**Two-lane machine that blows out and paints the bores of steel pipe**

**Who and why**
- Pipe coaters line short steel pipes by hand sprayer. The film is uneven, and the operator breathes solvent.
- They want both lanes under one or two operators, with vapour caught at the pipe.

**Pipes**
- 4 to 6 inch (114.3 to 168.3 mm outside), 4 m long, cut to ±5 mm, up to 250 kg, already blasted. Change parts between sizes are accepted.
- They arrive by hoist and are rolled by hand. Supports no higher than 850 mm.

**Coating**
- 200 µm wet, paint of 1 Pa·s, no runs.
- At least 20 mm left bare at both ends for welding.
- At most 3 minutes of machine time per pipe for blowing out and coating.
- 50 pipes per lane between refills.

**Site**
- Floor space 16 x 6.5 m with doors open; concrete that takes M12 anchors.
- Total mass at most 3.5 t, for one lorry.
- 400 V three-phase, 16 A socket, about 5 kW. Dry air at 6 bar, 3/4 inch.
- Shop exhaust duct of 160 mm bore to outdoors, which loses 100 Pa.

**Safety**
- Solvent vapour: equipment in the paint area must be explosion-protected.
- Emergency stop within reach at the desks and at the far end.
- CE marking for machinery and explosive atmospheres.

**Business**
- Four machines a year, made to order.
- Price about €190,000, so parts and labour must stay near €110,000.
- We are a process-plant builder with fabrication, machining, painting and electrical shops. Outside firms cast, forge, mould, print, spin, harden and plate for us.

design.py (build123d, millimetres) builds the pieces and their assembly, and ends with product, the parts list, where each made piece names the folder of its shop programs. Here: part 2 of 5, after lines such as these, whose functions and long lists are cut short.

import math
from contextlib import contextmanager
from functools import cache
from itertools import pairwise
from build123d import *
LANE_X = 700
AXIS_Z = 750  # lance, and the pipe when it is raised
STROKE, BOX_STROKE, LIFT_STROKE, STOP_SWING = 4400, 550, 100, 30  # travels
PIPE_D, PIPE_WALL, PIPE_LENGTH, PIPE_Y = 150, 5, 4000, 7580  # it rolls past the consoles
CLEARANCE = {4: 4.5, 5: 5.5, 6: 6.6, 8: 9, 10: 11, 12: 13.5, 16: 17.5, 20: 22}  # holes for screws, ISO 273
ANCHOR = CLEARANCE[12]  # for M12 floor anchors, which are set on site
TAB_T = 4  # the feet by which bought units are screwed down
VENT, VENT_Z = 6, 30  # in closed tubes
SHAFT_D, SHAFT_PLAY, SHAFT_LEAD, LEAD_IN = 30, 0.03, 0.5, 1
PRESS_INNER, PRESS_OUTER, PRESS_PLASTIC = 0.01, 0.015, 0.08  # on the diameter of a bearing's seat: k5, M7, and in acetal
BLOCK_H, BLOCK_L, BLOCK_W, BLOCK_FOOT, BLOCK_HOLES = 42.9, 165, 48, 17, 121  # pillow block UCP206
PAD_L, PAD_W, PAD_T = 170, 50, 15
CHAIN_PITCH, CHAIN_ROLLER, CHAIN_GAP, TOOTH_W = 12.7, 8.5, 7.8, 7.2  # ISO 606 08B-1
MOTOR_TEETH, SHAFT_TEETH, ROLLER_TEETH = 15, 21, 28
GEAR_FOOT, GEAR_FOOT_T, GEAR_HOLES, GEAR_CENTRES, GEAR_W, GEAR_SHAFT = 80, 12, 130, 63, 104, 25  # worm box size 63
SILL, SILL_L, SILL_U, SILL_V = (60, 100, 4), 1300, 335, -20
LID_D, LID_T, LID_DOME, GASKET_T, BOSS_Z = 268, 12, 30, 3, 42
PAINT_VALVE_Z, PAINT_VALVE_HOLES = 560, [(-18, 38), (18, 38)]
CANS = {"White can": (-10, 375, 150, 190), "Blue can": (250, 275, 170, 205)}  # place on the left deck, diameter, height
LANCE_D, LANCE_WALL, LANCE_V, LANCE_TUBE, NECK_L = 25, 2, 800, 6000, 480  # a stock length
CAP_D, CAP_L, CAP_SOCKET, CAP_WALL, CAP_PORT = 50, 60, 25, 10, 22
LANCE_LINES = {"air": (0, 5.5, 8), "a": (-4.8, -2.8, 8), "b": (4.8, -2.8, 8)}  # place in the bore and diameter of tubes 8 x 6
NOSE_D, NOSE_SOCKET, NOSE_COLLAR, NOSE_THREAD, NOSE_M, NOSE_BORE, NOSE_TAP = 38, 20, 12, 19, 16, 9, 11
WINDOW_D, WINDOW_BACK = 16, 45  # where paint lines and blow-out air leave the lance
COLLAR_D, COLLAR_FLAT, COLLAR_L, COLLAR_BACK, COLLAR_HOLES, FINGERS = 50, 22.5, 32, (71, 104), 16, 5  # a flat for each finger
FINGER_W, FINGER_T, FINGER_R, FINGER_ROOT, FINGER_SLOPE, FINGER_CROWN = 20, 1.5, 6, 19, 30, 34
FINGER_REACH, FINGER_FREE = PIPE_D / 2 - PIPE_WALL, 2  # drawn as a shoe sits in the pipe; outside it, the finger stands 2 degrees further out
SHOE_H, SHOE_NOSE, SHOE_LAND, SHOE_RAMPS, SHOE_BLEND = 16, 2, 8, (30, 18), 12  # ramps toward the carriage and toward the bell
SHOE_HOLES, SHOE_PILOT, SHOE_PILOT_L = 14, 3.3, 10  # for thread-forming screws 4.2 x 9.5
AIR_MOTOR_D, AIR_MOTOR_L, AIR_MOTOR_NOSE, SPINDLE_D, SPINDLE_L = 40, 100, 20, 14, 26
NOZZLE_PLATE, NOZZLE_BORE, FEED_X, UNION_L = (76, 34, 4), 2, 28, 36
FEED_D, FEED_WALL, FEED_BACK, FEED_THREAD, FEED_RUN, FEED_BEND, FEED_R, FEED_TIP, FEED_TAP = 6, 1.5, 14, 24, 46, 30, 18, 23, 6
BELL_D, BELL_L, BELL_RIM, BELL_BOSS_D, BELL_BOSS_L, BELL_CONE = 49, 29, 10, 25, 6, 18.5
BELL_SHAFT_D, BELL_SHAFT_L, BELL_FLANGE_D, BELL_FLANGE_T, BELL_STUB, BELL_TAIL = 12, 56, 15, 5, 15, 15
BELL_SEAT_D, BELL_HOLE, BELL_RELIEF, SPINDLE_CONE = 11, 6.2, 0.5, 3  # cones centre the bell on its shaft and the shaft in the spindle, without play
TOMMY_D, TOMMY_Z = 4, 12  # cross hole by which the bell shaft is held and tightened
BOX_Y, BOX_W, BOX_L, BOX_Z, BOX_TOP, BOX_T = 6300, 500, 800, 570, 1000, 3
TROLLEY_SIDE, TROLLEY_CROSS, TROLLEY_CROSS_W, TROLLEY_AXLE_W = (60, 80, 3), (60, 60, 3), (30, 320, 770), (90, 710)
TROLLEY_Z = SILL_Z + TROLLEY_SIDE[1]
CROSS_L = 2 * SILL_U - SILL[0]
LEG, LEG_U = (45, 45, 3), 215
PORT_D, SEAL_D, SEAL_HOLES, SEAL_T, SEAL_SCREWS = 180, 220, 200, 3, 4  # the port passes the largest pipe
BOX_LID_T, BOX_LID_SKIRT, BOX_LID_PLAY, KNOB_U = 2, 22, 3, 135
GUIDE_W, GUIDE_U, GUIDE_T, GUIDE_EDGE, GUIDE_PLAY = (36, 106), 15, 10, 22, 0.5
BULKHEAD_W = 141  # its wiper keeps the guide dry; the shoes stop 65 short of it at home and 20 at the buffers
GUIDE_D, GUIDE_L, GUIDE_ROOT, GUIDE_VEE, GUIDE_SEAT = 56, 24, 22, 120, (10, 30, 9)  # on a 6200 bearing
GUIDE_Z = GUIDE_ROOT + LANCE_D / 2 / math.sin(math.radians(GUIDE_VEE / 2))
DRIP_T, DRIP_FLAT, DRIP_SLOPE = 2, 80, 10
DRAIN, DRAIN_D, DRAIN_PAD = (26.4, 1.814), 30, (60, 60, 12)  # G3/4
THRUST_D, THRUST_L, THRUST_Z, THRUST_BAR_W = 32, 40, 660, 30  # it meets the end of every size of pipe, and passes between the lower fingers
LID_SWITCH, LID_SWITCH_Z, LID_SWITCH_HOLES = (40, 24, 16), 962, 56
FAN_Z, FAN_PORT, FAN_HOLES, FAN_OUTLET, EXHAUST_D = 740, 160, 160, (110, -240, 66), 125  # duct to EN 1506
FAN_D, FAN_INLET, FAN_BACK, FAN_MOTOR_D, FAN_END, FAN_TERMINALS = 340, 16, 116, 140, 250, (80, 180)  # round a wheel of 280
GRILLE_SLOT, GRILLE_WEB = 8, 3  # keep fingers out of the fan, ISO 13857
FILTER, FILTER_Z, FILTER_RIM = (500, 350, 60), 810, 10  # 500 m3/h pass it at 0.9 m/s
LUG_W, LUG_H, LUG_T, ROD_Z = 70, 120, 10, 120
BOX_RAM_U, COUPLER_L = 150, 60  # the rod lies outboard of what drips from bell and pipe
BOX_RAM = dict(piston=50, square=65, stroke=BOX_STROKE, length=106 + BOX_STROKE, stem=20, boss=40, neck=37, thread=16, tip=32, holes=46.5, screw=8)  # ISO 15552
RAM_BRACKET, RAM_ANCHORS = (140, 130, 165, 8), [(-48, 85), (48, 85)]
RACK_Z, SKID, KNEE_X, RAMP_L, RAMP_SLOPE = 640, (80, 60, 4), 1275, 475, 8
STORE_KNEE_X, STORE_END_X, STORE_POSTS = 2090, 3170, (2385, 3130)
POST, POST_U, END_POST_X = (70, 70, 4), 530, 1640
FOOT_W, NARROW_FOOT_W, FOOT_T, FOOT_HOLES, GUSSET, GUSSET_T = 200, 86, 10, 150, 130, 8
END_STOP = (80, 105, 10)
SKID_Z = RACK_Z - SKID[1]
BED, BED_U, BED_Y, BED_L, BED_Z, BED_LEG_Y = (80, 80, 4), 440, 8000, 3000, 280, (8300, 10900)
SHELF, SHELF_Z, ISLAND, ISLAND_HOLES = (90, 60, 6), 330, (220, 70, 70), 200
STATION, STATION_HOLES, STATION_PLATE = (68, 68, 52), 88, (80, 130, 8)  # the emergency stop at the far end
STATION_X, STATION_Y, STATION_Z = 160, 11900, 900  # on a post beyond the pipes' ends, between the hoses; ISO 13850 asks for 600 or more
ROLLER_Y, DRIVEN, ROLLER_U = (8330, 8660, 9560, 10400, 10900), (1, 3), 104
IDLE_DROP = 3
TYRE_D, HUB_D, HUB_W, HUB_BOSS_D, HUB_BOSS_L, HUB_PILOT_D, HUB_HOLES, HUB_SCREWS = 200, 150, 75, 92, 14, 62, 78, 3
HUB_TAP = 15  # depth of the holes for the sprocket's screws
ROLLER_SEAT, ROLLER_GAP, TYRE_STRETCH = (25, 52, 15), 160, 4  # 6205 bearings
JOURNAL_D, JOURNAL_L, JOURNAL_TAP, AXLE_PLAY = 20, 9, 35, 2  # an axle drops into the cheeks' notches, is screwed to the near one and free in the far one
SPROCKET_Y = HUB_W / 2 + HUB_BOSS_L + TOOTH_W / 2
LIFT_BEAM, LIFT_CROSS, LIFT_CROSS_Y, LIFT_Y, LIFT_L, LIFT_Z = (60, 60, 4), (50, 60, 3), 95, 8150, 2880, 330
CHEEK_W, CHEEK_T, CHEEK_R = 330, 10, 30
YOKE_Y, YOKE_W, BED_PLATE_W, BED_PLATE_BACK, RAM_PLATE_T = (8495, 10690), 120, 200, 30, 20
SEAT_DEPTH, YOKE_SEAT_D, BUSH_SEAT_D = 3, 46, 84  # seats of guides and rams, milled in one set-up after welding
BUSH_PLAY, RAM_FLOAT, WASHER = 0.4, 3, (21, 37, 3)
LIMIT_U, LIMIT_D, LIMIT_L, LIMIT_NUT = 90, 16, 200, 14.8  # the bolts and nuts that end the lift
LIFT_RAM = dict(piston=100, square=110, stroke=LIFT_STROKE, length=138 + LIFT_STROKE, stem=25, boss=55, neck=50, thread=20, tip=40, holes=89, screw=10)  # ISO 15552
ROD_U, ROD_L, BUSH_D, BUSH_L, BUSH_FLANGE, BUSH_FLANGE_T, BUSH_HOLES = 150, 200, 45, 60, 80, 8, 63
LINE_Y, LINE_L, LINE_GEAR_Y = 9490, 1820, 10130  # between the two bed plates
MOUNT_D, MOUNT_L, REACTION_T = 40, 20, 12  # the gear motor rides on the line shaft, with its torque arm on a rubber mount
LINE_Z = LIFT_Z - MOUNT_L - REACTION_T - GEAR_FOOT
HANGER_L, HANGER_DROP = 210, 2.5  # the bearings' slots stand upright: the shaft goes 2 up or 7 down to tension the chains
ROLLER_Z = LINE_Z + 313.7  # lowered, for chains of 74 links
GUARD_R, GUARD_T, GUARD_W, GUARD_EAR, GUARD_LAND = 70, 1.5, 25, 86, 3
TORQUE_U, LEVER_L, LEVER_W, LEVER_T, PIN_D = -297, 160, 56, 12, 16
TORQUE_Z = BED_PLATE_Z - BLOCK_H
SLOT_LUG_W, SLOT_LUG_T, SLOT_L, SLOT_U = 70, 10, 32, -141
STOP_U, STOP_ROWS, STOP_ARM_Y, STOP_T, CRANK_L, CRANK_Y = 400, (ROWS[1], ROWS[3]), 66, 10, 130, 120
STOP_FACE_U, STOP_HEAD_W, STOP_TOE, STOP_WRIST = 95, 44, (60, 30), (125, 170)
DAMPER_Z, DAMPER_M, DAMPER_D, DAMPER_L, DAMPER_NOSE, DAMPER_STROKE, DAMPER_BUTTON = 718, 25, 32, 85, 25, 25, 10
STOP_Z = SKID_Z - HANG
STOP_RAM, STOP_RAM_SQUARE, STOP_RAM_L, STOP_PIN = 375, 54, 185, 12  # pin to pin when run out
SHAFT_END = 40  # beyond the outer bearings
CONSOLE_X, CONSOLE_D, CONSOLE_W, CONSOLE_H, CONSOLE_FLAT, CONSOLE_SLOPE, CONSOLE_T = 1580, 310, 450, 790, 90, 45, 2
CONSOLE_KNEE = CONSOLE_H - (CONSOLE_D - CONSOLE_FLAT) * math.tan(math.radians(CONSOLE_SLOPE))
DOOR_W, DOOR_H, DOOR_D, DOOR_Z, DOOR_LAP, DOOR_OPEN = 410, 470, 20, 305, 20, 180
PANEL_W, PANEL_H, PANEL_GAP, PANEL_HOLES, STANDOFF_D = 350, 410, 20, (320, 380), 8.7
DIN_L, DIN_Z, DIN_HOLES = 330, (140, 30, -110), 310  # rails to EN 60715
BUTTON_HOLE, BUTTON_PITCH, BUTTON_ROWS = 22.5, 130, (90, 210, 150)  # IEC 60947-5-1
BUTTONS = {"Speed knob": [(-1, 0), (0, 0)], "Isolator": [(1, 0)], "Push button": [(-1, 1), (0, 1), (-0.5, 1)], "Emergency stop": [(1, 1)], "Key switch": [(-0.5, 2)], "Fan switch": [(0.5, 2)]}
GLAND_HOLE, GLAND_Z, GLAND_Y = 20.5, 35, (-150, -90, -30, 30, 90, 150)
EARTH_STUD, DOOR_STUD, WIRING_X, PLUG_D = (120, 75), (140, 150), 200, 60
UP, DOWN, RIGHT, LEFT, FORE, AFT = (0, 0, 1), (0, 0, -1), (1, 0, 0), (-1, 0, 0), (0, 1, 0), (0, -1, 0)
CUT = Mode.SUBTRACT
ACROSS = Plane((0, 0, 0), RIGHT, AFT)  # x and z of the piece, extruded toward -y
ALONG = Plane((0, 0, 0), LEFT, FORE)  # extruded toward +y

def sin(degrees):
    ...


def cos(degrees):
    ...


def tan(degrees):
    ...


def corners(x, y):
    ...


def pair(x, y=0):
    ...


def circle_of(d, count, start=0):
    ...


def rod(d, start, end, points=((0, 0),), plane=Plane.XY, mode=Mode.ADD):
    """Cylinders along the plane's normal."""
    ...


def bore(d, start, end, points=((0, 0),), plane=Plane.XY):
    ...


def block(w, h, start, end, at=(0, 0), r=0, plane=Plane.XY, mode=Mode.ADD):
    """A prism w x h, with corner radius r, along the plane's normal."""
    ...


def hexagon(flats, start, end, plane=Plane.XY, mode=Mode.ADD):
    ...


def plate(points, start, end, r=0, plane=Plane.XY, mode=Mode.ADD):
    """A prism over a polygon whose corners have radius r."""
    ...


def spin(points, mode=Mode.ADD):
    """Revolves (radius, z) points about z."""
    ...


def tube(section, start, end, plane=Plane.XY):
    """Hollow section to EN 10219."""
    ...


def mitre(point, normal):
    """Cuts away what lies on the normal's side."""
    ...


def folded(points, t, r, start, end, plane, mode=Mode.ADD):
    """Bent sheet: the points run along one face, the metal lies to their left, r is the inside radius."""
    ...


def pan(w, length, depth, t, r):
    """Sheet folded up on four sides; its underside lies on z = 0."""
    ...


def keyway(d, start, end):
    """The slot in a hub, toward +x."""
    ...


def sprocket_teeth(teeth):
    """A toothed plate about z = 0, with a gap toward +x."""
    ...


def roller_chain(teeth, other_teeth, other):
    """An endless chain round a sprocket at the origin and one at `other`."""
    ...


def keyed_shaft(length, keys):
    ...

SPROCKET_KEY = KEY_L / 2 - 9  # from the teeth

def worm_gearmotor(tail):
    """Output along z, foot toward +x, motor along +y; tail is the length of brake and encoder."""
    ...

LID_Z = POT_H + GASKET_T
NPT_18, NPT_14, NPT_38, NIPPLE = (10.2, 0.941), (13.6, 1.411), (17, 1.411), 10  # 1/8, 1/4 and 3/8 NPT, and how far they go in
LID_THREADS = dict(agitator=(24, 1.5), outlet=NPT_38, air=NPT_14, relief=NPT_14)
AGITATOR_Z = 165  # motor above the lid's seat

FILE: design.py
@cache
def make_agitator_motor():
    with BuildPart() as motor:
        rod(LID_THREADS["agitator"][0], BOSS_Z - NIPPLE, BOSS_Z)
        hexagon(36, BOSS_Z, BOSS_Z + 18)  # packing gland
        rod(30, BOSS_Z, AGITATOR_Z - 35)
        rod(84, AGITATOR_Z - 40, AGITATOR_Z + 22)  # worm box
        rod(50, AGITATOR_Z + 22, AGITATOR_Z + 32)
        for d, start, end in ((40, -62, 50), (70, 50, 112), (44, 112, 124)):  # vane motor
            rod(d, start, end, [(22, AGITATOR_Z)], Plane.YZ)
        rod(14, AGITATOR_Z, AGITATOR_Z + 52, [(80, 22)])  # inlet
        rod(10, 80, 110, [(22, AGITATOR_Z + 44)], Plane.YZ)  # the needle valve that sets its speed
        rod(22, 40, 95, [(-80, AGITATOR_Z)], ALONG)  # silencer
        bore(14.1, 0, AGITATOR_Z)
    return motor.part


PADDLE_Z = 62 - LID_Z


@cache
def make_agitator_shaft():
    with BuildPart() as shaft:
        rod(14, PADDLE_Z - 16, AGITATOR_Z - 0.2)
    return shaft.part


@cache
def make_agitator_paddle():
    with BuildPart() as paddle:
        rod(26, -16, 18)
        with PolarLocations(34, 3):
            Box(50, 3, 32, rotation=(35, 0, 0))
        bore(14.05, -16, 18)
        bore(6, -13, 0, plane=Plane.YZ)
    return paddle.part


@cache
def make_dip_tube():
    with BuildPart() as dip:  # with the outlet's ball valve
        rod(14, 22 - LID_Z, BOSS_Z)
        rod(NPT_38[0], BOSS_Z - NIPPLE, BOSS_Z)
        hexagon(24, BOSS_Z, BOSS_Z + 48)
        rod(14, BOSS_Z + 48, BOSS_Z + 66)
        rod(10, -24, 0, [(0, BOSS_Z + 24)], Plane.YZ)
        block(14, 60, -27, -24, at=(0, BOSS_Z + 44), r=4, plane=Plane.YZ)
        bore(7, -LID_Z, BOSS_Z + 66)
    return dip.part


@cache
def make_pot_regulator():
    with BuildPart() as regulator:
        rod(NPT_14[0], -NIPPLE, 0)
        hexagon(19, 0, 18)
        block(40, 40, 18, 58, r=6)
        rod(34, 20, 46, [(0, 38)], ACROSS)
        rod(42, 46, 62, [(0, 38)], ACROSS)  # knob
        rod(14, 20, 36, [(0, 38)], Plane.YZ)  # inlet
        bore(8, -NIPPLE, 38)
        bore(NPT_18[0], 50, 58)
    return regulator.part


@cache
def make_gauge():
    with BuildPart() as gauge:
        rod(NPT_18[0], -7, 0)
        hexagon(14, 0, 6)
        rod(42, 6, 22)
    return gauge.part


@cache
def make_relief_valve():
    with BuildPart() as valve:
        rod(NPT_14[0], -NIPPLE, 0)
        hexagon(19, 0, 10)
        spin([(0, 10), (8, 10), (8, 40), (3, 44), (3, 54), (0, 54)])
        with Locations((0, 0, 60)):
            Torus(8, 1.2, rotation=(90, 0, 0))
    return valve.part


@cache
def make_paint_valve():
    with BuildPart() as valve:  # z away from the pedestal, y up
        block(54, 40, 0, TAB_T, at=(0, 27), r=5)
        block(44, 50, 0, 48, r=4)
        rod(56, 48, 92)  # air piston
        rod(12, 92, 106)
        rod(14, -40, 40, [(0, 26)], Plane.YZ)  # paint in and out
        rod(32, 25, 110, [(0, 34)], ACROSS)  # strainer
        bore(CLEARANCE[6], 0, TAB_T, PAINT_VALVE_HOLES)
    return valve.part


def paint_can(name):
    _, _, d, h = CANS[name]
    with BuildPart() as can:
        r = d / 2
        spin([(0, 3), (r - 3, 3), (r - 3, 0), (r, 0), (r, 4), (r - 1, 5), (r - 1, h - 5), (r, h - 4), (r, h), (r - 4, h), (r - 4, h - 6), (r - 2, h - 8), (r - 2, h - 25), (0, h - 25)])  # full of paint
    return can.part


def can_lid(name):
    r = CANS[name][2] / 2 - 3.96  # tight in the can's rim
    with BuildPart() as lid:
        spin([(0, -6), (r, -6), (r, 1), (r - 6, 1), (r - 6, -4), (0, -4)])
    return lid.part


@cache
def make_white_can():
    return paint_can("White can")


@cache
def make_blue_can():
    return paint_can("Blue can")


@cache
def make_white_can_lid():
    return can_lid("White can")


@cache
def make_blue_can_lid():
    return can_lid("Blue can")


# ================================================================ lance and spin head
LANCE_BORE = LANCE_D - 2 * LANCE_WALL


@cache
def make_lance():
    with BuildPart() as lance:
        rod(LANCE_D, 0, LANCE_TUBE)
        bore(LANCE_BORE, 0, LANCE_TUBE)
    return lance.part


@cache
def make_lance_neck():
    with BuildPart() as neck:
        rod(LANCE_D, 0, NECK_L)
        bore(LANCE_BORE, 0, NECK_L)
        bore(WINDOW_D, -LANCE_D, LANCE_D, [(0, NECK_L - WINDOW_BACK)], Plane.YZ)
    return neck.part


NOSE_SCREWS = (-0.5, 0.5)  # between the upper fingers


@cache
def make_lance_nose():
    with BuildPart() as nose:  # z = 0 on the lance's end
        r, m, end = NOSE_D / 2, NOSE_M / 2, NOSE_COLLAR + NOSE_THREAD
        spin([(0, -NOSE_SOCKET), (r - 1, -NOSE_SOCKET), (r, 1 - NOSE_SOCKET), (r, NOSE_COLLAR - 1), (r - 1, NOSE_COLLAR), (m - 1.2, NOSE_COLLAR), (m - 1.2, NOSE_COLLAR + 3),
              (m, NOSE_COLLAR + 3), (m, end - 1), (m - 1, end), (0, end)])
        bore(LANCE_D + 0.1, -NOSE_SOCKET, 0)
        bore(NOSE_BORE, 0, end)
        bore(10, 0, NOSE_TAP)
        for between in NOSE_SCREWS:
            bore(6, 0, NOSE_D, [(0, -NOSE_SOCKET / 2)], finger_plane(0, between))
    return nose.part


@cache
def make_lance_cap():
    with BuildPart() as cap:  # z = 0 is its back
        rod(CAP_D, 0, CAP_L)
        chamfer(cap.edges().filter_by(GeomType.CIRCLE), 1)
        bore(LANCE_D + 0.1, CAP_L - CAP_SOCKET, CAP_L)
        bore(LANCE_BORE - 1, CAP_WALL, CAP_L)
        for x, y, d in LANCE_LINES.values():
            bore(d + 0.1, 0, CAP_WALL, [(x, y)])
        bore(10, 0, CAP_D, [(0, CAP_PORT)], ALONG)
        bore(6, 0, CAP_D, [(0, CAP_L - CAP_SOCKET / 2)], ALONG)
    return cap.part


@cache
def make_air_fitting():
    with BuildPart() as fitting:
        rod(10, -8, 0)
        hexagon(14, 0, 12)
        rod(13, 12, 20)
        bore(6, -8, 20)
        bore(LANCE_LINES["air"][2], 4, 20)
    return fitting.part


@cache
def make_paint_fitting():
    with BuildPart() as fitting:  # z = 0 on the feed tube's end; its check valve shuts the line 100 from the nozzle
        hexagon(10, -4, 8)
        rod(12, 12 - UNION_L, -4)
        hexagon(13, -UNION_L, 12 - UNION_L)  # cap nut
        bore(FEED_D, 0, 8)
        bore(FEED_D - 2 * FEED_WALL, -UNION_L, 0)
        bore(LANCE_LINES["a"][2], -UNION_L, 12 - UNION_L)
    return fitting.part


def finger_plane(k, offset=0):
    """Looks outward through finger k; its y runs along the lance."""
    angle = 90 + (k + offset) * 360 / FINGERS
    return Plane((0, 0, 0), (-sin(angle), cos(angle), 0), (cos(angle), sin(angle), 0))


@cache
def make_finger_collar():
    with BuildPart() as collar:
        rod(COLLAR_D, -COLLAR_L / 2, COLLAR_L / 2)
        bore(LANCE_D + 0.1, -COLLAR_L, COLLAR_L)
        chamfer(collar.edges().filter_by(GeomType.CIRCLE), 0.5)
        for k in range(FINGERS):
            block(COLLAR_D, COLLAR_L, COLLAR_FLAT, COLLAR_D, plane=finger_plane(k), mode=CUT)
            bore(4, 0, COLLAR_D, pair(0, COLLAR_HOLES), finger_plane(k))
        bore(6, 0, COLLAR_D, plane=finger_plane(0, 0.5))
    return collar.part


FINGER_RISE = FINGER_REACH - SHOE_H - FINGER_T - COLLAR_FLAT
SHOE_AT = FINGER_ROOT + FINGER_RISE / tan(FINGER_SLOPE) + FINGER_CROWN / 2  # from the collar's middle


@cache
def make_finger():
    with BuildPart() as finger:  # z = 0 lies on the collar
        crown = [(SHOE_AT + y, FINGER_RISE) for y, _ in pair(FINGER_CROWN)]
        folded([(-COLLAR_L / 2, 0), (FINGER_ROOT, 0), *crown], FINGER_T, FINGER_R, -FINGER_W / 2, FINGER_W / 2, Plane.YZ)
        bore(CLEARANCE[4], 0, FINGER_T, pair(0, COLLAR_HOLES))
        bore(CLEARANCE[4], FINGER_RISE, FINGER_RISE + FINGER_T, [(0, SHOE_AT + y) for _, y in pair(0, SHOE_HOLES)])
    return finger.part


@cache
def make_finger_shoe():
    with BuildPart() as shoe:  # a wear part, crowned both ways; z = 0 lies on the finger, +y looks toward the bell
        land = SHOE_LAND / 2
        tail, nose = (land + (SHOE_H - SHOE_NOSE) / tan(ramp) for ramp in SHOE_RAMPS)
        with BuildSketch(Plane.XY) as half:
            Polygon((0, -tail), (0, nose), (-SHOE_NOSE, nose), (-SHOE_H, land), (-SHOE_H, -land), (-SHOE_NOSE, -tail), align=None)
            fillet(half.vertices().group_by(Axis.X)[0], SHOE_BLEND)
        revolve(axis=Axis.Y, revolution_arc=180)
        block(FINGER_W, 2 * nose, 0, 2 * SHOE_H, mode=Mode.INTERSECT)
        bore(SHOE_PILOT, 0, SHOE_PILOT_L, pair(0, SHOE_HOLES))
    return shoe.part


@cache
def make_air_motor():
    with BuildPart() as motor:
        r, nose = AIR_MOTOR_D / 2, AIR_MOTOR_NOSE / 2
        spin([(0, 0), (r - 5, 0), (r - 5, 14), (r, 14), (r, 66), (r - 2, 66), (r - 2, AIR_MOTOR_L), (nose, AIR_MOTOR_L), (nose, AIR_MOTOR_L + 16), (0, AIR_MOTOR_L + 16)])
        bore(NOSE_M, 0, NOSE_THREAD + 3)
        bore(SPINDLE_D + 0.1, 30, AIR_MOTOR_L + 16)
    return motor.part


@cache
def make_air_motor_spindle():
    with BuildPart() as spindle:
        end = AIR_MOTOR_L + SPINDLE_L
        rod(SPINDLE_D, 30.2, end)
        bore(8, end - BELL_STUB - 3, end)
        spin([(0, end), (BELL_SHAFT_D / 2, end), (4, end - SPINDLE_CONE), (0, end - SPINDLE_CONE)], CUT)
    return spindle.part


@cache
def make_nozzle_plate():
    with BuildPart() as carrier:
        block(*NOZZLE_PLATE[:2], 0, NOZZLE_PLATE[2], r=12)
        bore(AIR_MOTOR_NOSE + 0.3, 0, NOZZLE_PLATE[2])
        bore(FEED_D + 0.4, 0, NOZZLE_PLATE[2], pair(2 * FEED_X))
    return carrier.part


FEED_END = (FEED_R * (cos(FEED_BEND) - 1) - FEED_TIP * sin(FEED_BEND), 0, FEED_RUN + FEED_R * sin(FEED_BEND) + FEED_TIP * cos(FEED_BEND))
FEED_WAY = (-sin(FEED_BEND), 0, cos(FEED_BEND))


@cache
def make_feed_tube():
    with BuildPart() as feed:  # bends toward -x
        with BuildLine(Plane.XZ) as path:
            Line((0, 0), (0, FEED_RUN))
            bend = JernArc((0, FEED_RUN), (0, 1), FEED_R, FEED_BEND)
            PolarLine(bend @ 1, FEED_TIP, 90 + FEED_BEND)
        with BuildSketch():
            Circle(FEED_D / 2)
            Circle(FEED_D / 2 - FEED_WALL, mode=CUT)
        sweep(path=path.line)
        bore(4, -FEED_TAP, 0, plane=Plane(FEED_END, z_dir=FEED_WAY))
    return feed.part


@cache
def make_nozzle():
    with BuildPart() as nozzle:
        spin([(0, -4), (2, -4), (2, 0), (3, 0), (3, 3), (1.4, 7), (0, 7)])
        bore(NOZZLE_BORE, -4, 7)
    return nozzle.part


BELL_FLOOR = BELL_CONE + BELL_FLANGE_T  # from the mouth


@cache
def make_bell_shaft():
    with BuildPart() as shaft:  # z = 0 on the spindle's face
        r, flange, cone, end = BELL_SHAFT_D / 2, BELL_FLANGE_D / 2, BELL_SHAFT_L - BELL_FLANGE_T, BELL_SHAFT_L + BELL_TAIL
        stub = [(0, -BELL_STUB), (3, -BELL_STUB), (4, 1 - BELL_STUB), (4, -SPINDLE_CONE - 2.5), (3, -SPINDLE_CONE - 2.5), (3, -SPINDLE_CONE), (4, -SPINDLE_CONE)]
        spin([*stub, (r, 0), (r, cone - 1), (flange, cone - 1), (flange, cone), (BELL_SEAT_D / 2, BELL_SHAFT_L), (3, BELL_SHAFT_L), (3, end - 0.8), (2.2, end), (0, end)])
        bore(TOMMY_D, -BELL_SHAFT_D, BELL_SHAFT_D, [(0, TOMMY_Z)], Plane.YZ)
    return shaft.part


@cache
def make_bell():
    with BuildPart() as bell:  # its mouth, at z = 0, faces the nozzles; it bears on the cone alone
        r, boss, seat, floor = BELL_D / 2, BELL_BOSS_D / 2, BELL_SEAT_D / 2, BELL_FLOOR + BELL_RELIEF
        spin([(r - 0.5, 0), (r, 0), (r, BELL_RIM), (boss, BELL_L - BELL_BOSS_L), (boss, BELL_L), (BELL_HOLE / 2, BELL_L), (BELL_HOLE / 2, floor), (seat, floor), (seat, BELL_FLOOR), (BELL_FLANGE_D / 2, BELL_CONE)])
    return bell.part


@cache
def make_pipe():
    with BuildPart() as pipe:
        rod(PIPE_D, 0, PIPE_LENGTH)
        bore(PIPE_D - 2 * PIPE_WALL, 0, PIPE_LENGTH)
    return pipe.part


# ================================================================ catch box
BOX_H = BOX_TOP - BOX_LID_T - BOX_Z


@cache
def make_trolley_side():
    with BuildPart() as side:
        tube(TROLLEY_SIDE, 0, BOX_L, ALONG)
    return side.part


@cache
def make_trolley_cross():
    with BuildPart() as cross:
        tube(TROLLEY_CROSS, -CROSS_L / 2, CROSS_L / 2, Plane.YZ)
        bore(VENT, -TROLLEY_CROSS[1], 0, [(VENT_Z - CROSS_L / 2, 0)])
    return cross.part


@cache
def make_box_leg():
    with BuildPart() as leg:
        tube(LEG, 0, BOX_Z - TROLLEY_Z)
        bore(VENT, 0, LEG[1], [(0, VENT_Z)], ALONG)
    return leg.part


@cache
def make_box_shell():
    with BuildPart() as shell:  # the fan is on its -x side
        half = BOX_W / 2
        folded([(-half, BOX_H), (-half, 0), (half, 0), (half, BOX_H)], BOX_T, BOX_T, BOX_T - BOX_L / 2, BOX_L / 2 - BOX_T, ACROSS)
        pitch = GRILLE_SLOT + GRILLE_WEB
        rows = int(FAN_PORT / 2 // pitch) - 1
        with BuildSketch(Plane((0, 0, FAN_Z - BOX_Z), FORE, RIGHT)):  # the fan's port is a grille, with a bar up its middle
            for k in range(-rows, rows + 1):
                length = math.sqrt((FAN_PORT / 2) ** 2 - (k * pitch) ** 2) - 2 * GRILLE_WEB
                with Locations(*[(y, k * pitch) for y, _ in pair(length + 2 * GRILLE_WEB)]):
                    SlotOverall(length, GRILLE_SLOT)
        extrude(amount=-half, mode=CUT)
        bore(CLEARANCE[6], -half, 0, [(y, FAN_Z - BOX_Z + z) for y, z in corners(FAN_HOLES, FAN_HOLES)], Plane.YZ)
        bore(5, -half, 0, [(y, LID_SWITCH_Z - BOX_Z) for y, _ in pair(LID_SWITCH_HOLES)], Plane.YZ)
        bore(DRAIN_D, 0, BOX_T)
        bore(VENT, 0, BOX_T, pair(half))  # under the drip tray's slopes
    return shell.part


SEAL_POINTS = circle_of(SEAL_HOLES, SEAL_SCREWS, 45)


@cache
def make_box_wall():
    with BuildPart() as wall:  # about the lance's axis
        block(BOX_W, BOX_H, -BOX_T, 0, at=(0, BOX_Z + BOX_H / 2 - AXIS_Z), r=2 * BOX_T)
        bore(PORT_D, -BOX_T, 0)
        bore(CLEARANCE[6], -BOX_T, 0, SEAL_POINTS)
    return wall.part


BOX_INSIDE = BOX_W - 2 * BOX_T


@cache
def make_bulkhead():
    with BuildPart() as wall:  # about the lance's axis
        block(BOX_INSIDE, BOX_H - BOX_T, -BOX_T, 0, at=(0, BOX_Z + (BOX_H + BOX_T) / 2 - AXIS_Z), r=BOX_T)
        bore(PORT_D, -BOX_T, 0)
        bore(CLEARANCE[6], -BOX_T, 0, SEAL_POINTS)
    return wall.part


@cache
def make_thrust_bar():
    with BuildPart() as bar:
        block(BOX_INSIDE, THRUST_BAR_W, -PAD_T, 0, r=2)
        bore(12, -PAD_T, 0)
    return bar.part


@cache
def make_thrust_stud():
    with BuildPart() as pin:
        rod(12, -PAD_T, 0)
        rod(20, 0, THRUST_L + 2)
        hexagon(8, THRUST_L - 5, THRUST_L + 2, mode=CUT)
    return pin.part


@cache
def make_thrust_roller():
    with BuildPart() as roller:
        rod(THRUST_D, 2, THRUST_L + 2)
        chamfer(roller.edges().filter_by(GeomType.CIRCLE), 1)
        bore(20.1, 0, THRUST_L + 2)
    return roller.part


@cache
def make_lid_switch():
    with BuildPart() as switch:  # senses the lid's skirt, just above it
        block(LID_SWITCH_HOLES + 14, 16, 0, TAB_T, r=4)
        block(*LID_SWITCH[:2], 0, LID_SWITCH[2], r=2)
        bore(CLEARANCE[5], 0, TAB_T, pair(LID_SWITCH_HOLES))
    return switch.part


@cache
def make_box_lid():
    with BuildPart() as lid:  # built upside down
        rim = 2 * (BOX_LID_PLAY + BOX_LID_T)
        pan(BOX_W + rim, BOX_L + rim, BOX_LID_SKIRT, BOX_LID_T, BOX_LID_T)
        bore(CLEARANCE[8], 0, BOX_LID_T, [(KNOB_U, 0)])
    return lid.part


@cache
def make_lid_knob():
    with BuildPart() as knob:
        spin([(0, -12), (4, -12), (4, 0), (11, 0), (9, 18), (20, 28), (20, 34), (12, 40), (0, 41)])
    return knob.part


def port_disc(hole):
    with BuildPart() as disc:
        rod(SEAL_D, 0, SEAL_T)
        bore(hole, 0, SEAL_T)
        bore(CLEARANCE[6], 0, SEAL_T, SEAL_POINTS)
    return disc.part


@cache
def make_lance_wiper():
    return port_disc(LANCE_D - 0.5)


@cache
def make_pipe_seal():
    return port_disc(PIPE_D - 1)


@cache
def make_seal_ring():
    return port_disc(PORT_D)


GUIDE_POINTS = [(w, z) for w in GUIDE_W for z in (-GUIDE_Z, GUIDE_Z + GUIDE_PLAY)]


@cache
def make_guide_plate():
    with BuildPart() as guide:  # x along the lance, y up from its axis
        near, far, floor, top = GUIDE_W[0] - GUIDE_EDGE, GUIDE_W[1] + GUIDE_EDGE, BOX_Z + BOX_T - AXIS_Z, GUIDE_D + 10
        plate([(near, floor), (far, floor), (far, top), (near, top)], 0, GUIDE_T, 3)
        bore(10, 0, GUIDE_T, GUIDE_POINTS)
    return guide.part


@cache
def make_guide_roller():
    with BuildPart() as roller:
        r, w, seat, shoulder = GUIDE_D / 2, GUIDE_L / 2, (GUIDE_SEAT[1] - PRESS_PLASTIC) / 2, -GUIDE_SEAT[2] / 2
        mouth = (r - GUIDE_ROOT) * tan(GUIDE_VEE / 2)
        spin([(seat - 2.5, -w), (r, -w), (r, -mouth), (GUIDE_ROOT, 0), (r, mouth), (r, w), (seat + 0.5, w), (seat, w - 0.5), (seat, shoulder), (seat - 2.5, shoulder)])
    return roller.part


GUIDE_SPACER_L = GUIDE_U - GUIDE_SEAT[2] / 2


@cache
def make_guide_spacer():
    with BuildPart() as spacer:
        rod(15, 0, GUIDE_SPACER_L)
        bore(10.2, 0, GUIDE_SPACER_L)
    return spacer.part


def bearing_ring(seat, outer):
    inside, outside, width = seat
    split_at = inside + 0.32 * (outside - inside)
    with BuildPart() as ring:
        rod(outside if outer else split_at, 0, width)
        bore(split_at + 0.1 if outer else inside, 0, width)
    return ring.part


@cache
def make_guide_bearing_outer():
    return bearing_ring(GUIDE_SEAT, True)


@cache
def make_guide_bearing_inner():
    return bearing_ring(GUIDE_SEAT, False)


@cache
def make_drip_tray():
    with BuildPart() as tray:  # a trough from wall to wall, seal-welded all round and at its drain
        half, flat = BOX_INSIDE / 2, DRIP_FLAT / 2
        rise = (half - flat) * tan(DRIP_SLOPE)
        folded([(-half, rise), (-flat, 0), (flat, 0), (half, rise)], DRIP_T, DRIP_T, BULKHEAD_W - BOX_L / 2, BOX_L / 2 - BOX_T, ALONG)
        bore(DRAIN_D + 10, 0, DRIP_T)
    return tray.part


@cache
def make_drain_pad():
    with BuildPart() as pad:
        block(*DRAIN_PAD[:2], 0, DRAIN_PAD[2], r=10)
        bore(DRAIN[0], 0, DRAIN_PAD[2])
    return pad.part


@cache
def make_drain_valve():
    with BuildPart() as valve:
        rod(DRAIN[0], -NIPPLE, 0)
        hexagon(32, 0, 56)
        rod(12, 0, 34, [(0, 34)], Plane.YZ)
        block(90, 16, 31, 34, at=(35, 34), r=5, plane=Plane.YZ)  # lever
        bore(19, -NIPPLE, 56)
    return valve.part


@cache
def make_filter():
    with BuildPart() as cassette:  # the pad lies in front of a plenum that opens to the fan
        w, h, depth = FILTER
        block(w, h, 0, depth, r=4)
        for start, end in ((0, depth - 22), (depth - 2, depth)):
            block(w - 2 * FILTER_RIM, h - 2 * FILTER_RIM, start, end, r=4, mode=CUT)
    return cassette.part


@cache
def make_exhaust_fan():
    with BuildPart() as fan:  # z away from the box, outlet toward -y
        (x, y, z), (box_y, box_z), wall = FAN_OUTLET, FAN_TERMINALS, 3
        throat, neck = FAN_D - 2 * x, -y - 40
        block(FAN_HOLES + 30, FAN_HOLES + 30, 0, FAN_INLET, r=6)
        rod(FAN_D, FAN_INLET, FAN_BACK)
        block(throat, neck, FAN_INLET, FAN_BACK, at=(x, -neck / 2))
        rod(EXHAUST_D - 2, neck - wall, -y, [(x, z)], ACROSS)  # hose spigot
        rod(FAN_MOTOR_D, FAN_BACK, FAN_END)
        block(60, 40, box_z - 30, box_z + 30, at=(0, box_y), r=5)
        bore(FAN_PORT, 0, FAN_BACK - wall)
        block(throat - 2 * wall, neck - wall, FAN_INLET + wall, FAN_BACK - wall, at=(x, (wall - neck) / 2), mode=CUT)
        with BuildSketch(ACROSS.offset(neck - wall)):
            with Locations((x, z)):
                Circle(EXHAUST_D / 2 - wall)
                Rectangle(throat - 2 * wall, FAN_BACK - FAN_INLET - 2 * wall, mode=Mode.INTERSECT)
        extrude(amount=wall, mode=CUT)
        bore(EXHAUST_D - 2 * wall, neck, -y, [(x, z)], ACROSS)
        bore(6, 0, 15, corners(FAN_HOLES, FAN_HOLES))
    return fan.part


@cache
def make_rod_lug():
    with BuildPart() as lug:
        block(LUG_W, LUG_H, 0, LUG_T, at=(0, LUG_H / 2 - 28), r=8)
        bore(BOX_RAM["thread"] + 0.5, 0, LUG_T)
    return lug.part


@cache
def make_rod_coupler():
    with BuildPart() as coupler:  # z = 0 on the rod's shoulder
        hexagon(27, 0, 16)
        rod(45, 16, COUPLER_L)
        rod(BOX_RAM["thread"], COUPLER_L, COUPLER_L + BOX_RAM["tip"])
        bore(BOX_RAM["thread"], 0, BOX_RAM["tip"] + 3)
    return coupler.part


@cache
def make_cylinder_bracket():
    with BuildPart() as bracket:  # y = 0 is the cylinder's face
        w, length, h, t = RAM_BRACKET
        folded([(-t, h), (-t, 0), (length, 0)], t, 10, -w / 2, w / 2, Plane.YZ)
        bore(BOX_RAM["boss"] + 0.5, 0, t, [(0, ROD_Z)], ACROSS)
        bore(CLEARANCE[8], 0, t, [(x, ROD_Z + z) for x, z in corners(BOX_RAM["holes"], BOX_RAM["holes"])], ACROSS)
        bore(ANCHOR, 0, t, RAM_ANCHORS)
    return bracket.part


def air_cylinder(piston, square, length, stem, boss, neck, holes, screw, **_):
    """The front face lies on z = 0; the ports look along +x."""
    with BuildPart() as barrel:
        block(square - 4, square - 4, -length, 0, r=10)
        for start in (-length, -34):
            block(square, square, start, start + 34, r=6)
        rod(boss, 0, neck - 15)
        rod(16, 0, square / 2 + 18, [(0, -17), (0, 17 - length)], Plane.YZ)
        for z in (-55, 55 - length):
            block(8, 6, z - 15, z + 15, at=(0, square / 2))  # reed switches
        bore(piston, 34 - length, -34)
        bore(stem + 0.1, -34, neck)
        bore(screw, -20, 0, corners(holes, holes))
    return barrel.part


def piston_rod(piston, length, stroke, stem, neck, thread, tip, **_):
    """Drawn in."""
    with BuildPart() as ram:
        rod(piston - 0.1, 34 - length, -34 - stroke)
        rod(stem, 34 - length, neck)
        rod(thread, neck, neck + tip)
    return ram.part


@cache
def make_box_cylinder():
    return air_cylinder(**BOX_RAM)


@cache
def make_box_cylinder_rod():
    return piston_rod(**BOX_RAM)


# ================================================================ rack
KNEE_WAY = (cos(RAMP_SLOPE / 2), 0, -sin(RAMP_SLOPE / 2))  # square to the mitres
BACK_WAY = tuple(-v for v in KNEE_WAY)


@cache
def make_skid():
    with BuildPart() as skid:
        tube(SKID, -KNEE_X - 10, KNEE_X + 10, Plane.YZ)
        mitre((KNEE_X, 0, 0), KNEE_WAY)
        mitre((-KNEE_X, 0, 0), BACK_WAY)
    return skid.part


@cache
def make_store_skid():
    with BuildPart() as skid:
        tube(SKID, -10, STORE_END_X - STORE_KNEE_X, Plane.YZ)
        mitre((0, 0, 0), BACK_WAY)
    return skid.part


@cache
def make_ramp():
    with BuildPart() as ramp:
        tube(SKID, -10, RAMP_L, Plane.YZ)
        mitre((0, 0, 0), (-KNEE_WAY[0], 0, KNEE_WAY[2]))
    return ramp.part


@cache
def make_end_stop():
    with BuildPart() as stop:
        block(*END_STOP[:2], 0, END_STOP[2], at=(0, (END_STOP[1] - SKID[1]) / 2), r=8)
    return stop.part


def ramp_underside(side):
    """Its height over the end post, on the left (-1) or the right (1)."""
    return SKID_Z + SKID[1] / 2 * (1 - 1 / cos(RAMP_SLOPE)) - side * (END_POST_X - KNEE_X) * tan(RAMP_SLOPE)


def post(top, slope=0):
    with BuildPart() as upright:
        tube(POST, 0, top - FOOT_T + 10)
        mitre((0, 0, top - FOOT_T), (sin(slope), 0, cos(slope)))
    return upright.part


@cache
def make_post():
    return post(SKID_Z)


@cache
def make_tall_post():
    return post(ramp_underside(-1), RAMP_SLOPE)


@cache
def make_short_post():
    return post(ramp_underside(1), RAMP_SLOPE)


@cache
def make_bed_leg():
    return post(BED_Z)


def foot_plate(width, points):
    with BuildPart() as foot:
        block(width, FOOT_W, 0, FOOT_T, r=10)
        bore(ANCHOR, 0, FOOT_T, [*points, (0, 0)])  # the middle hole vents the post
    return foot.part


@cache
def make_foot():
    return foot_plate(FOOT_W, pair(FOOT_HOLES, FOOT_HOLES))

@cache
def make_narrow_foot():
    return foot_plate(NARROW_FOOT_W, pair(0, FOOT_HOLES))


def gusset(slope):
    with BuildPart() as web:  # its corner is clipped to clear the post's weld
        plate([(0, -12), (0, -GUSSET), (12, -GUSSET), (GUSSET, GUSSET * tan(slope) - 12), (GUSSET, GUSSET * tan(slope)), (12, 12 * tan(slope))], -GUSSET_T / 2, GUSSET_T / 2, plane=ACROSS)
    return web.part


@cache
def make_gusset():
    return gusset(0)


@cache
def make_sharp_gusset():
    return gusset(-RAMP_SLOPE)


@cache
def make_blunt_gusset():
    return gusset(RAMP_SLOPE)


SHELF_L = 2 * (LANE_X - POST_U) - POST[0]


@cache
def make_shelf():
    with BuildPart() as shelf:
        tube(SHELF, -SHELF_L / 2, SHELF_L / 2, Plane.YZ)
        bore(6, 0, SHELF[1], pair(ISLAND_HOLES))
    return shelf.part


@cache
def make_station_post():
    return post(STATION_Z - STATION_PLATE[2])


@cache
def make_station_plate():
    with BuildPart() as holder:
        block(*STATION_PLATE[:2], -STATION_PLATE[2], 0, r=5)
        bore(6, -STATION_PLATE[2], 0, pair(0, STATION_HOLES))
    return holder.part


@cache
def make_stop_station():
    with BuildPart() as station:
        w, h, depth = STATION
        block(24, STATION_HOLES + 16, 0, TAB_T, r=5)
        block(w, h, 0, depth, r=6)
        spin([(0, depth), (11, depth), (11, depth + 16), (20, depth + 16), (20, depth + 26), (12, depth + 32), (0, depth + 32)])
        bore(CLEARANCE[6], 0, TAB_T, pair(0, STATION_HOLES))
    return station.part


ISLAND_PORTS = [-75 + 30 * k for k in range(6)]


@cache
def make_valve_island():
    with BuildPart() as island:  # outlets toward +y
        length, w, h = ISLAND
        block(length, w - 20, 0, TAB_T, r=4)
        block(length - 40, w, 0, 40, r=2)
        for x in ISLAND_PORTS:
            block(26, w - 6, 40, h, at=(x, 0), r=2)
        rod(12, 0, w / 2 + 10, [(x, z) for x in ISLAND_PORTS for z in (12, 28)], ALONG)
        bore(CLEARANCE[6], 0, TAB_T, pair(ISLAND_HOLES))
    return island.part


# ================================================================ lift
@cache
def make_bed_beam():
    with BuildPart() as beam:
        tube(BED, 0, BED_L, ALONG)
    return beam.part


ROD_POINTS, LIMIT_POINTS, BUSH_POINTS = pair(2 * ROD_U), pair(2 * LIMIT_U), circle_of(BUSH_HOLES, 3, 90)


@cache
def make_bed_plate():
    with BuildPart() as bed:
        block(2 * BED_U + BED[0] - 16, BED_PLATE_W, 0, RAM_PLATE_T, at=(0, -BED_PLATE_BACK), r=5)
        with BuildSketch():  # with the lift blocked up, the cylinder slides out of this slot
            SlotCenterPoint((0, BED_PLATE_W / 2), (0, 0), LIFT_RAM["boss"] + 1)
        extrude(amount=RAM_PLATE_T, mode=CUT)
        bore(BUSH_SEAT_D, RAM_PLATE_T - SEAT_DEPTH, RAM_PLATE_T, ROD_POINTS)
        bore(LIMIT_D, 0, RAM_PLATE_T, LIMIT_POINTS)
        bore(CLEARANCE[10], 0, RAM_PLATE_T, corners(LIFT_RAM["holes"], LIFT_RAM["holes"]))
        bore(BUSH_D + 0.5, 0, RAM_PLATE_T, ROD_POINTS)
        bore(6, 0, RAM_PLATE_T, [(u + x, y) for u, _ in ROD_POINTS for x, y in BUSH_POINTS])
        bore(12, 0, RAM_PLATE_T, [(TORQUE_U + x, 0) for x, _ in pair(BLOCK_HOLES)])
    return bed.part


@cache
def make_guide_bush():
    with BuildPart() as bush:  # z = 0 under the flange
        hole, r, flange, end = (SHAFT_D + BUSH_PLAY) / 2, BUSH_D / 2, BUSH_FLANGE / 2, BUSH_FLANGE_T - BUSH_L
        spin([(hole, end), (r - 1, end), (r, end + 1), (r, 0), (flange, 0), (flange, BUSH_FLANGE_T), (hole + 1, BUSH_FLANGE_T), (hole, BUSH_FLANGE_T - 1)])
        bore(CLEARANCE[6], 0, BUSH_FLANGE_T, BUSH_POINTS)
    return bush.part


TAP_DEPTH = 28  # M12 in the guide rods


@cache
def make_guide_rod():
    with BuildPart() as guide:
        rod(SHAFT_D, -ROD_L, 0)
        chamfer(guide.edges().filter_by(GeomType.CIRCLE), 1)
        bore(12, -TAP_DEPTH, 0)
    return guide.part


@cache
def make_lift_cylinder():
    return air_cylinder(**LIFT_RAM)


@cache
def make_lift_cylinder_rod():
    return piston_rod(**LIFT_RAM)


@cache
def make_lift_beam():
    with BuildPart() as beam:
        tube(LIFT_BEAM, 0, LIFT_L, ALONG)
        bore(8, -LIFT_BEAM[1], 0, [(0, LINE_GEAR_Y - LIFT_Y)])  # for the rubber mount
    return beam.part


GUARD_POINTS = [(GUARD_EAR, z) for _, z in pair(0, 28)]


def lift_cross(guarded):
    with BuildPart() as cross:
        tube(LIFT_CROSS, -CROSS_L / 2, CROSS_L / 2, Plane.YZ)
        bore(VENT, -LIFT_CROSS[1], 0, [(VENT_Z - CROSS_L / 2, 0)])
        if guarded:
            bore(5, -LIFT_CROSS[0], 0, [(ROLLER_U + way * x, z) for way in (-1, 1) for x, z in GUARD_POINTS], ACROSS)
    return cross.part


@cache
def make_lift_cross():
    return lift_cross(False)


@cache
def make_drive_cross():
    return lift_cross(True)


@cache
def make_yoke():
    with BuildPart() as yoke:
        block(2 * SILL_U + LIFT_BEAM[0] - 16, YOKE_W, 0, RAM_PLATE_T, r=5)
        bore(YOKE_SEAT_D, 0, SEAT_DEPTH, [(0, 0), *ROD_POINTS])
        bore(LIFT_RAM["thread"] + 2 * RAM_FLOAT, 0, RAM_PLATE_T)
        bore(LIMIT_D + 2.5, 0, RAM_PLATE_T, LIMIT_POINTS)
        bore(CLEARANCE[12], 0, RAM_PLATE_T, ROD_POINTS)
    return yoke.part


TORQUE_L = YOKE_Y[1] - YOKE_Y[0] + 2 * SHAFT_END
WELDED_BORE = SHAFT_D + 0.4  # slips on the shaft for welding


@cache
def make_torque_shaft():
    return keyed_shaft(TORQUE_L, [])


def crank(length, end_d, hole, t):
    """A lever along +x, to be welded on its shaft."""
    with BuildPart() as lever:
        lean = math.degrees(math.asin((LEVER_W - end_d) / 2 / length))
        rod(LEVER_W, -t / 2, t / 2)
        rod(end_d, -t / 2, t / 2, [(length, 0)])
        flank = [(x + d / 2 * sin(lean), d / 2 * cos(lean)) for x, d in ((0, LEVER_W), (length, end_d))]
        plate([*flank, *[(x, -y) for x, y in flank[::-1]]], -t / 2, t / 2)
        bore(WELDED_BORE, -t, t)
        bore(hole, -t, t, [(length, 0)])
    return lever.part


@cache
def make_torque_lever():
    return crank(LEVER_L, 40, 12, LEVER_T)


SLOT_Z = TORQUE_Z - LIFT_STROKE / 2  # lowered


@cache
def make_slot_lug():
    with BuildPart() as lug:  # about its slot
        h = LIFT_Z - SLOT_Z
        block(SLOT_LUG_W, h + 25, -SLOT_LUG_T / 2, SLOT_LUG_T / 2, at=(0, (h - 25) / 2), r=5)
        with BuildSketch():
            SlotOverall(SLOT_L, PIN_D + 0.3)
        extrude(amount=SLOT_LUG_T, both=True, mode=CUT)
    return lug.part


def shoulder_screw(d, length, thread, thread_length):
    """ISO 7379; z = 0 is the shoulder."""
    with BuildPart() as screw:
        rod(thread, -thread_length, 0)
        rod(d, 0, length)
        rod(1.5 * d, length, length + 0.7 * d)
        hexagon(d / 2, length + 0.3 * d, length + 0.7 * d, mode=CUT)
    return screw.part


@cache
def make_lever_pin():
    return shoulder_screw(PIN_D, 14, 12, LEVER_T)


# ================================================================ rotator
CHEEK_H = ROLLER_Z - LIFT_Z - LIFT_CROSS[1]


def roller_cheek(height):
    with BuildPart() as cheek:  # about the line of the roller axles
        top, notch = ROLLER_U + CHEEK_R, JOURNAL_D / 2 + 0.15
        plate([(-CHEEK_W / 2, -height), (CHEEK_W / 2, -height), (top, CHEEK_R), (top - 2 * CHEEK_R, CHEEK_R), (0, -CHEEK_R), (2 * CHEEK_R - top, CHEEK_R), (-top, CHEEK_R)], 0, CHEEK_T, 6)
        with BuildSketch():
            with Locations(*pair(2 * ROLLER_U)):
                Circle(notch)
                Polygon((notch, 0), (notch, CHEEK_R - 8), (notch + 4, CHEEK_R), (-notch - 4, CHEEK_R), (-notch, CHEEK_R - 8), (-notch, 0), align=None)
        extrude(amount=CHEEK_T, mode=CUT)
    return cheek.part


@cache
def make_cheek():
    return roller_cheek(CHEEK_H)


@cache
def make_low_cheek():
    return roller_cheek(CHEEK_H - IDLE_DROP)


HUB_POINTS = circle_of(HUB_HOLES, HUB_SCREWS)
HUB_FACE, HUB_END, HUB_SHOULDER = HUB_W / 2 + HUB_BOSS_L, HUB_W / 2 + HUB_BOSS_L + TOOTH_W, HUB_W / 2 - ROLLER_SEAT[2]


@cache
def make_roller_hub():
    with BuildPart() as hub:
        r, w, seat, boss, pilot = HUB_D / 2, HUB_W / 2, (ROLLER_SEAT[1] - PRESS_OUTER) / 2, HUB_BOSS_D / 2, HUB_PILOT_D / 2
        spin([(seat + 0.5, -w), (r - 1, -w), (r, 1 - w), (r, w - 1), (r - 1, w), (boss, w), (boss, HUB_FACE), (pilot, HUB_FACE), (pilot, HUB_END), (seat + 0.5, HUB_END), (seat, HUB_END - 0.5),
              (seat, HUB_SHOULDER), (seat - 3, HUB_SHOULDER), (seat - 3, -HUB_SHOULDER), (seat, -HUB_SHOULDER), (seat, 0.5 - w)])
        bore(6, HUB_FACE - HUB_TAP, HUB_FACE, HUB_POINTS)
    return hub.part


@cache
def make_tyre():
    with BuildPart() as tyre:
        rod(TYRE_D, -HUB_W / 2, HUB_W / 2)
        fillet(tyre.edges().filter_by(GeomType.CIRCLE), 6)
        bore(HUB_D - TYRE_STRETCH, -HUB_W, HUB_W)
    return tyre.part


@cache
def make_roller_axle():
    with BuildPart() as axle:
        seat, journal, shoulder, end = (ROLLER_SEAT[0] + PRESS_INNER) / 2, JOURNAL_D / 2, ROLLER_GAP / 2, ROLLER_GAP / 2 + JOURNAL_L
        half = [(SHAFT_D / 2, HUB_SHOULDER), (seat, HUB_SHOULDER), (seat, shoulder - 0.5), (seat - 0.5, shoulder), (journal, shoulder), (journal, end - LEAD_IN), (journal - LEAD_IN, end), (0, end)]
        spin([*[(r, -z) for r, z in half[::-1]], *half])
        bore(12, end - JOURNAL_TAP, end)
        bore(12, -end, JOURNAL_TAP - end)
    return axle.part


SPACER_D, SPACER_L = 32, (ROLLER_GAP - HUB_W) / 2 - 0.1  # from a bearing's inner ring to the cheek


@cache
def make_roller_spacer():
    with BuildPart() as spacer:
        rod(SPACER_D, 0, SPACER_L)
        bore(ROLLER_SEAT[0] + 0.1, 0, SPACER_L)
        chamfer(spacer.edges().filter_by(GeomType.CIRCLE), 0.5)
    return spacer.part


@cache
def make_roller_bearing_outer():
    return bearing_ring(ROLLER_SEAT, True)


@cache
def make_roller_bearing_inner():
    return bearing_ring(ROLLER_SEAT, False)


@cache
def make_roller_sprocket():
    with BuildPart() as sprocket:
        sprocket_teeth(ROLLER_TEETH)
        bore(HUB_PILOT_D + 0.1, -TOOTH_W, TOOTH_W)
        bore(CLEARANCE[6], -TOOTH_W, TOOTH_W, HUB_POINTS)
    return sprocket.part


@cache
def make_roller_chain():
    with BuildPart() as chain:
        roller_chain(SHAFT_TEETH, ROLLER_TEETH, (ROLLER_Z - LINE_Z, 0))
    return chain.part


def guard_outline(r):
    """Half of a chain case, about the line shaft: its wall is r from the sprockets' axes."""
    flat, top = r * tan(22.5), ROLLER_Z - LINE_Z
    return [(0, -r), (flat, -r), (r, -flat), (r, top + flat), (flat, top + r), (0, top + r)]


GUARD_SCREWS = [(x, LIFT_Z + LIFT_CROSS[1] / 2 - LINE_Z + z) for x, z in GUARD_POINTS]


@cache
def make_guard_band():
    with BuildPart() as band:
        folded(guard_outline(GUARD_R), GUARD_T, GUARD_T, 0, GUARD_W, Plane.XY)
    return band.part


def guard_side(lower, upper):
    """With cut-outs of these diameters; the lower one leaves room for the take-up."""
    plate(guard_outline(GUARD_R + GUARD_LAND), 0, GUARD_T)
    bore(lower, 0, GUARD_T, [(0, -HANGER_DROP)])
    bore(upper, 0, GUARD_T, [(0, ROLLER_Z - LINE_Z)])


@cache
def make_guard_back():
    with BuildPart() as back:
        guard_side(SHAFT_D + 14, SPACER_D + 8)
        block(50, 48, 0, GUARD_T, at=(GUARD_EAR - 15, LIFT_Z + LIFT_CROSS[1] / 2 - LINE_Z), r=5)
        bore(CLEARANCE[5], 0, GUARD_T, GUARD_SCREWS)
    return back.part


@cache
def make_guard_front():
    with BuildPart() as front:
        guard_side(74, HUB_BOSS_D + 8)
    return front.part


@cache
def make_bearing_hanger():
    with BuildPart() as hanger:  # about the middle between its screws
        block(PAD_W, HANGER_L, 0, PAD_T, at=(0, LIFT_Z - LINE_Z + HANGER_DROP - HANGER_L / 2), r=3)
        bore(12, 0, PAD_T, pair(0, BLOCK_HOLES))
    return hanger.part


REACTION_L = ROLLER_U + SILL_U


@cache
def make_torque_arm():
    with BuildPart() as arm:  # about the gear box's foot
        half, end = GEAR_HOLES / 2 + 15, -REACTION_L - MOUNT_D / 2 - 5
        plate([(half, -half), (half, half), (-half, half), (end, 22), (end, -22), (-half, -half)], 0, REACTION_T, 8)
        bore(10, 0, REACTION_T, corners(GEAR_HOLES, GEAR_HOLES))
        bore(CLEARANCE[8], 0, REACTION_T, [(-REACTION_L, 0)])
    return arm.part


@cache
def make_rubber_mount():
    with BuildPart() as mount:
        rod(8, -10, 0)
        rod(MOUNT_D, 0, MOUNT_L)
        bore(8, MOUNT_L - 10, MOUNT_L)
    return mount.part


SLEEVE_SCREW = GEAR_W / 2 + 10
LINE_KEYS = [LINE_GEAR_Y - LINE_Y, *[ROLLER_Y[k] - SPROCKET_Y + SPROCKET_KEY - LINE_Y for k in DRIVEN]]


@cache
def make_line_shaft():
    return keyed_shaft(LINE_L, LINE_KEYS)


@cache
def make_rotator_gearmotor():
    return worm_gearmotor(0)


@cache
def make_rotator_output():
    with BuildPart() as sleeve:
        rod(45, -GEAR_W / 2 - 4, SLEEVE_SCREW + 8)
        bore(SHAFT_D + SHAFT_PLAY, -GEAR_W, GEAR_W)
        bore(6, -GEAR_W, 0, [(0, SLEEVE_SCREW)], Plane.YZ)
        keyway(SHAFT_D, -GEAR_W, GEAR_W)
    return sleeve.part


# ================================================================ pipe stop
# The shaft lies downstream, so a pipe pushes the arms up, not down, and their toes bear under the skids; the cylinder only lifts the arms.
# The heaviest pipe brings 137 J off the ramp. The nearer damper takes 81 J of its 130 at 4 kN, which bends the shaft with 130 MPa.
STOP_L = STOP_ROWS[1] - STOP_ROWS[0] + 2 * SHAFT_END
STOP_PULL = 2 * CRANK_L * sin(STOP_SWING / 2)
CRANK_PIN = (STOP_U + CRANK_L * cos(STOP_SWING / 2), STOP_Z + STOP_PULL / 2)  # with the stop down
STOP_HEAD_X = STOP_FACE_U + DAMPER_BUTTON + DAMPER_STROKE + DAMPER_NOSE - STOP_U  # the head's face from the shaft, raised


@cache
def make_stop_shaft():
    return keyed_shaft(STOP_L, [])


@cache
def make_stop_arm():
    with BuildPart() as arm:  # about its shaft, raised
        r, wrist = LEVER_W / 2, STOP_HEAD_X + PAD_T
        rod(LEVER_W, -PAD_T / 2, PAD_T / 2)
        plate([(r * cos(60), r * sin(60)), (wrist, STOP_WRIST[1]), (wrist, STOP_WRIST[0]), (-r * cos(60), -r * sin(60))], -PAD_T / 2, PAD_T / 2)
        bore(WELDED_BORE, -PAD_T, PAD_T)
    return arm.part


@cache
def make_stop_head():
    with BuildPart() as head:  # about its damper; the toe reaches under the skid
        half, (toe, high), under = STOP_HEAD_W / 2, STOP_TOE, SKID_Z - DAMPER_Z
        plate([(-half, half), (-half, under - high), (toe, under - high), (toe, under), (half, under), (half, half)], -PAD_T / 2, PAD_T / 2, 6)
        bore(DAMPER_M, -PAD_T, PAD_T)
    return head.part


@cache
def make_damper():
    with BuildPart() as damper:  # z = 0 on the head's face
        rod(DAMPER_M, -DAMPER_L, 0)
        hexagon(DAMPER_D, 0, DAMPER_NOSE)
        bore(16.1, -DAMPER_STROKE - 10, DAMPER_NOSE)
    return damper.part


@cache
def make_damper_plunger():
    with BuildPart() as plunger:  # run out
        neck = DAMPER_NOSE + DAMPER_STROKE
        rod(16, -8, neck)
        rod(DAMPER_D, neck, neck + DAMPER_BUTTON)
    return plunger.part


@cache
def make_stop_crank():
    return crank(CRANK_L, 30, STOP_PIN + 0.2, STOP_T)


@cache
def make_stop_lug():
    with BuildPart() as lug:  # about its pin; it hangs under the bed's beam
        x, h = BED_U - CRANK_PIN[0], BED_Z - CRANK_PIN[1] + STOP_RAM
        plate([(15, -15), (15, 15), (x + 48, 15), (x + 30, h), (x - 30, h), (x + 5, -15)], -STOP_T / 2, STOP_T / 2, 5)
        bore(STOP_PIN + 0.2, -STOP_T, STOP_T)
    return lug.part


def clevis(way):
    """A fork round a pin along z; its shank points along x."""
    block(50, 26, -15, 15, at=(way * 12, 0), r=4)
    block(46, 30, -STOP_T / 2 - 0.3, STOP_T / 2 + 0.3, at=(way * 3, 0), mode=CUT)
    bore(STOP_PIN, -5, 15)
    bore(10, -15, 0)


@cache
def make_stop_cylinder():
    with BuildPart() as barrel:  # about its rear pin, pointing along -x
        clevis(-1)
        block(STOP_RAM_SQUARE, STOP_RAM_SQUARE, -36 - STOP_RAM_L, -36, r=7, plane=Plane.YZ)
        rod(14, 0, STOP_RAM_SQUARE / 2 + 16, [(-52, 0), (-20 - STOP_RAM_L, 0)])
        bore(16.1, -36 - STOP_RAM_L, -60, plane=Plane.YZ)
    return barrel.part


@cache
def make_stop_cylinder_rod():
    with BuildPart() as ram:  # about its fork's pin
        clevis(1)
        rod(16, 36, STOP_RAM - 140, plane=Plane.YZ)
    return ram.part


@cache
def make_clevis_pin():
    return shoulder_screw(STOP_PIN, 21, 10, 9)


# ================================================================ console: x from its back toward the operator
INNER_W = CONSOLE_W - 2 * CONSOLE_T
DESK = Plane((CONSOLE_FLAT, 0, CONSOLE_H), FORE, (sin(CONSOLE_SLOPE), 0, cos(CONSOLE_SLOPE)))
BUTTON_POINTS = {name: [(k * BUTTON_PITCH, -BUTTON_ROWS[row]) for k, row in spots] for name, spots in BUTTONS.items()}
PANEL_POINTS, DIN_POINTS = corners(*PANEL_HOLES), [(x, z) for z in DIN_Z for x, _ in pair(DIN_HOLES)]


@cache
def make_console_side():
    with BuildPart() as side:
        plate([(0, 0), (CONSOLE_D, 0), (CONSOLE_D, CONSOLE_KNEE), (CONSOLE_FLAT, CONSOLE_H), (0, CONSOLE_H)], -CONSOLE_T / 2, CONSOLE_T / 2, 2 * CONSOLE_T, ACROSS)
    return side.part


@cache
def make_console_back():
    with BuildPart() as back:
        folded([(0, CONSOLE_H - CONSOLE_T), (0, 0), (CONSOLE_D - CONSOLE_T, 0)], CONSOLE_T, CONSOLE_T, -INNER_W / 2, INNER_W / 2, ACROSS)
        bore(GLAND_HOLE, 0, CONSOLE_T, [(y, GLAND_Z) for y in GLAND_Y], Plane.YZ)
        bore(STANDOFF_D, 0, CONSOLE_T, [(y, DOOR_Z + z) for y, z in PANEL_POINTS], Plane.YZ)
        bore(CLEARANCE[6], 0, CONSOLE_T, [EARTH_STUD], Plane.YZ)
        bore(ANCHOR, 0, CONSOLE_T, [(CONSOLE_D / 2, y) for y, _ in pair(CONSOLE_W - 80)])
    return back.part
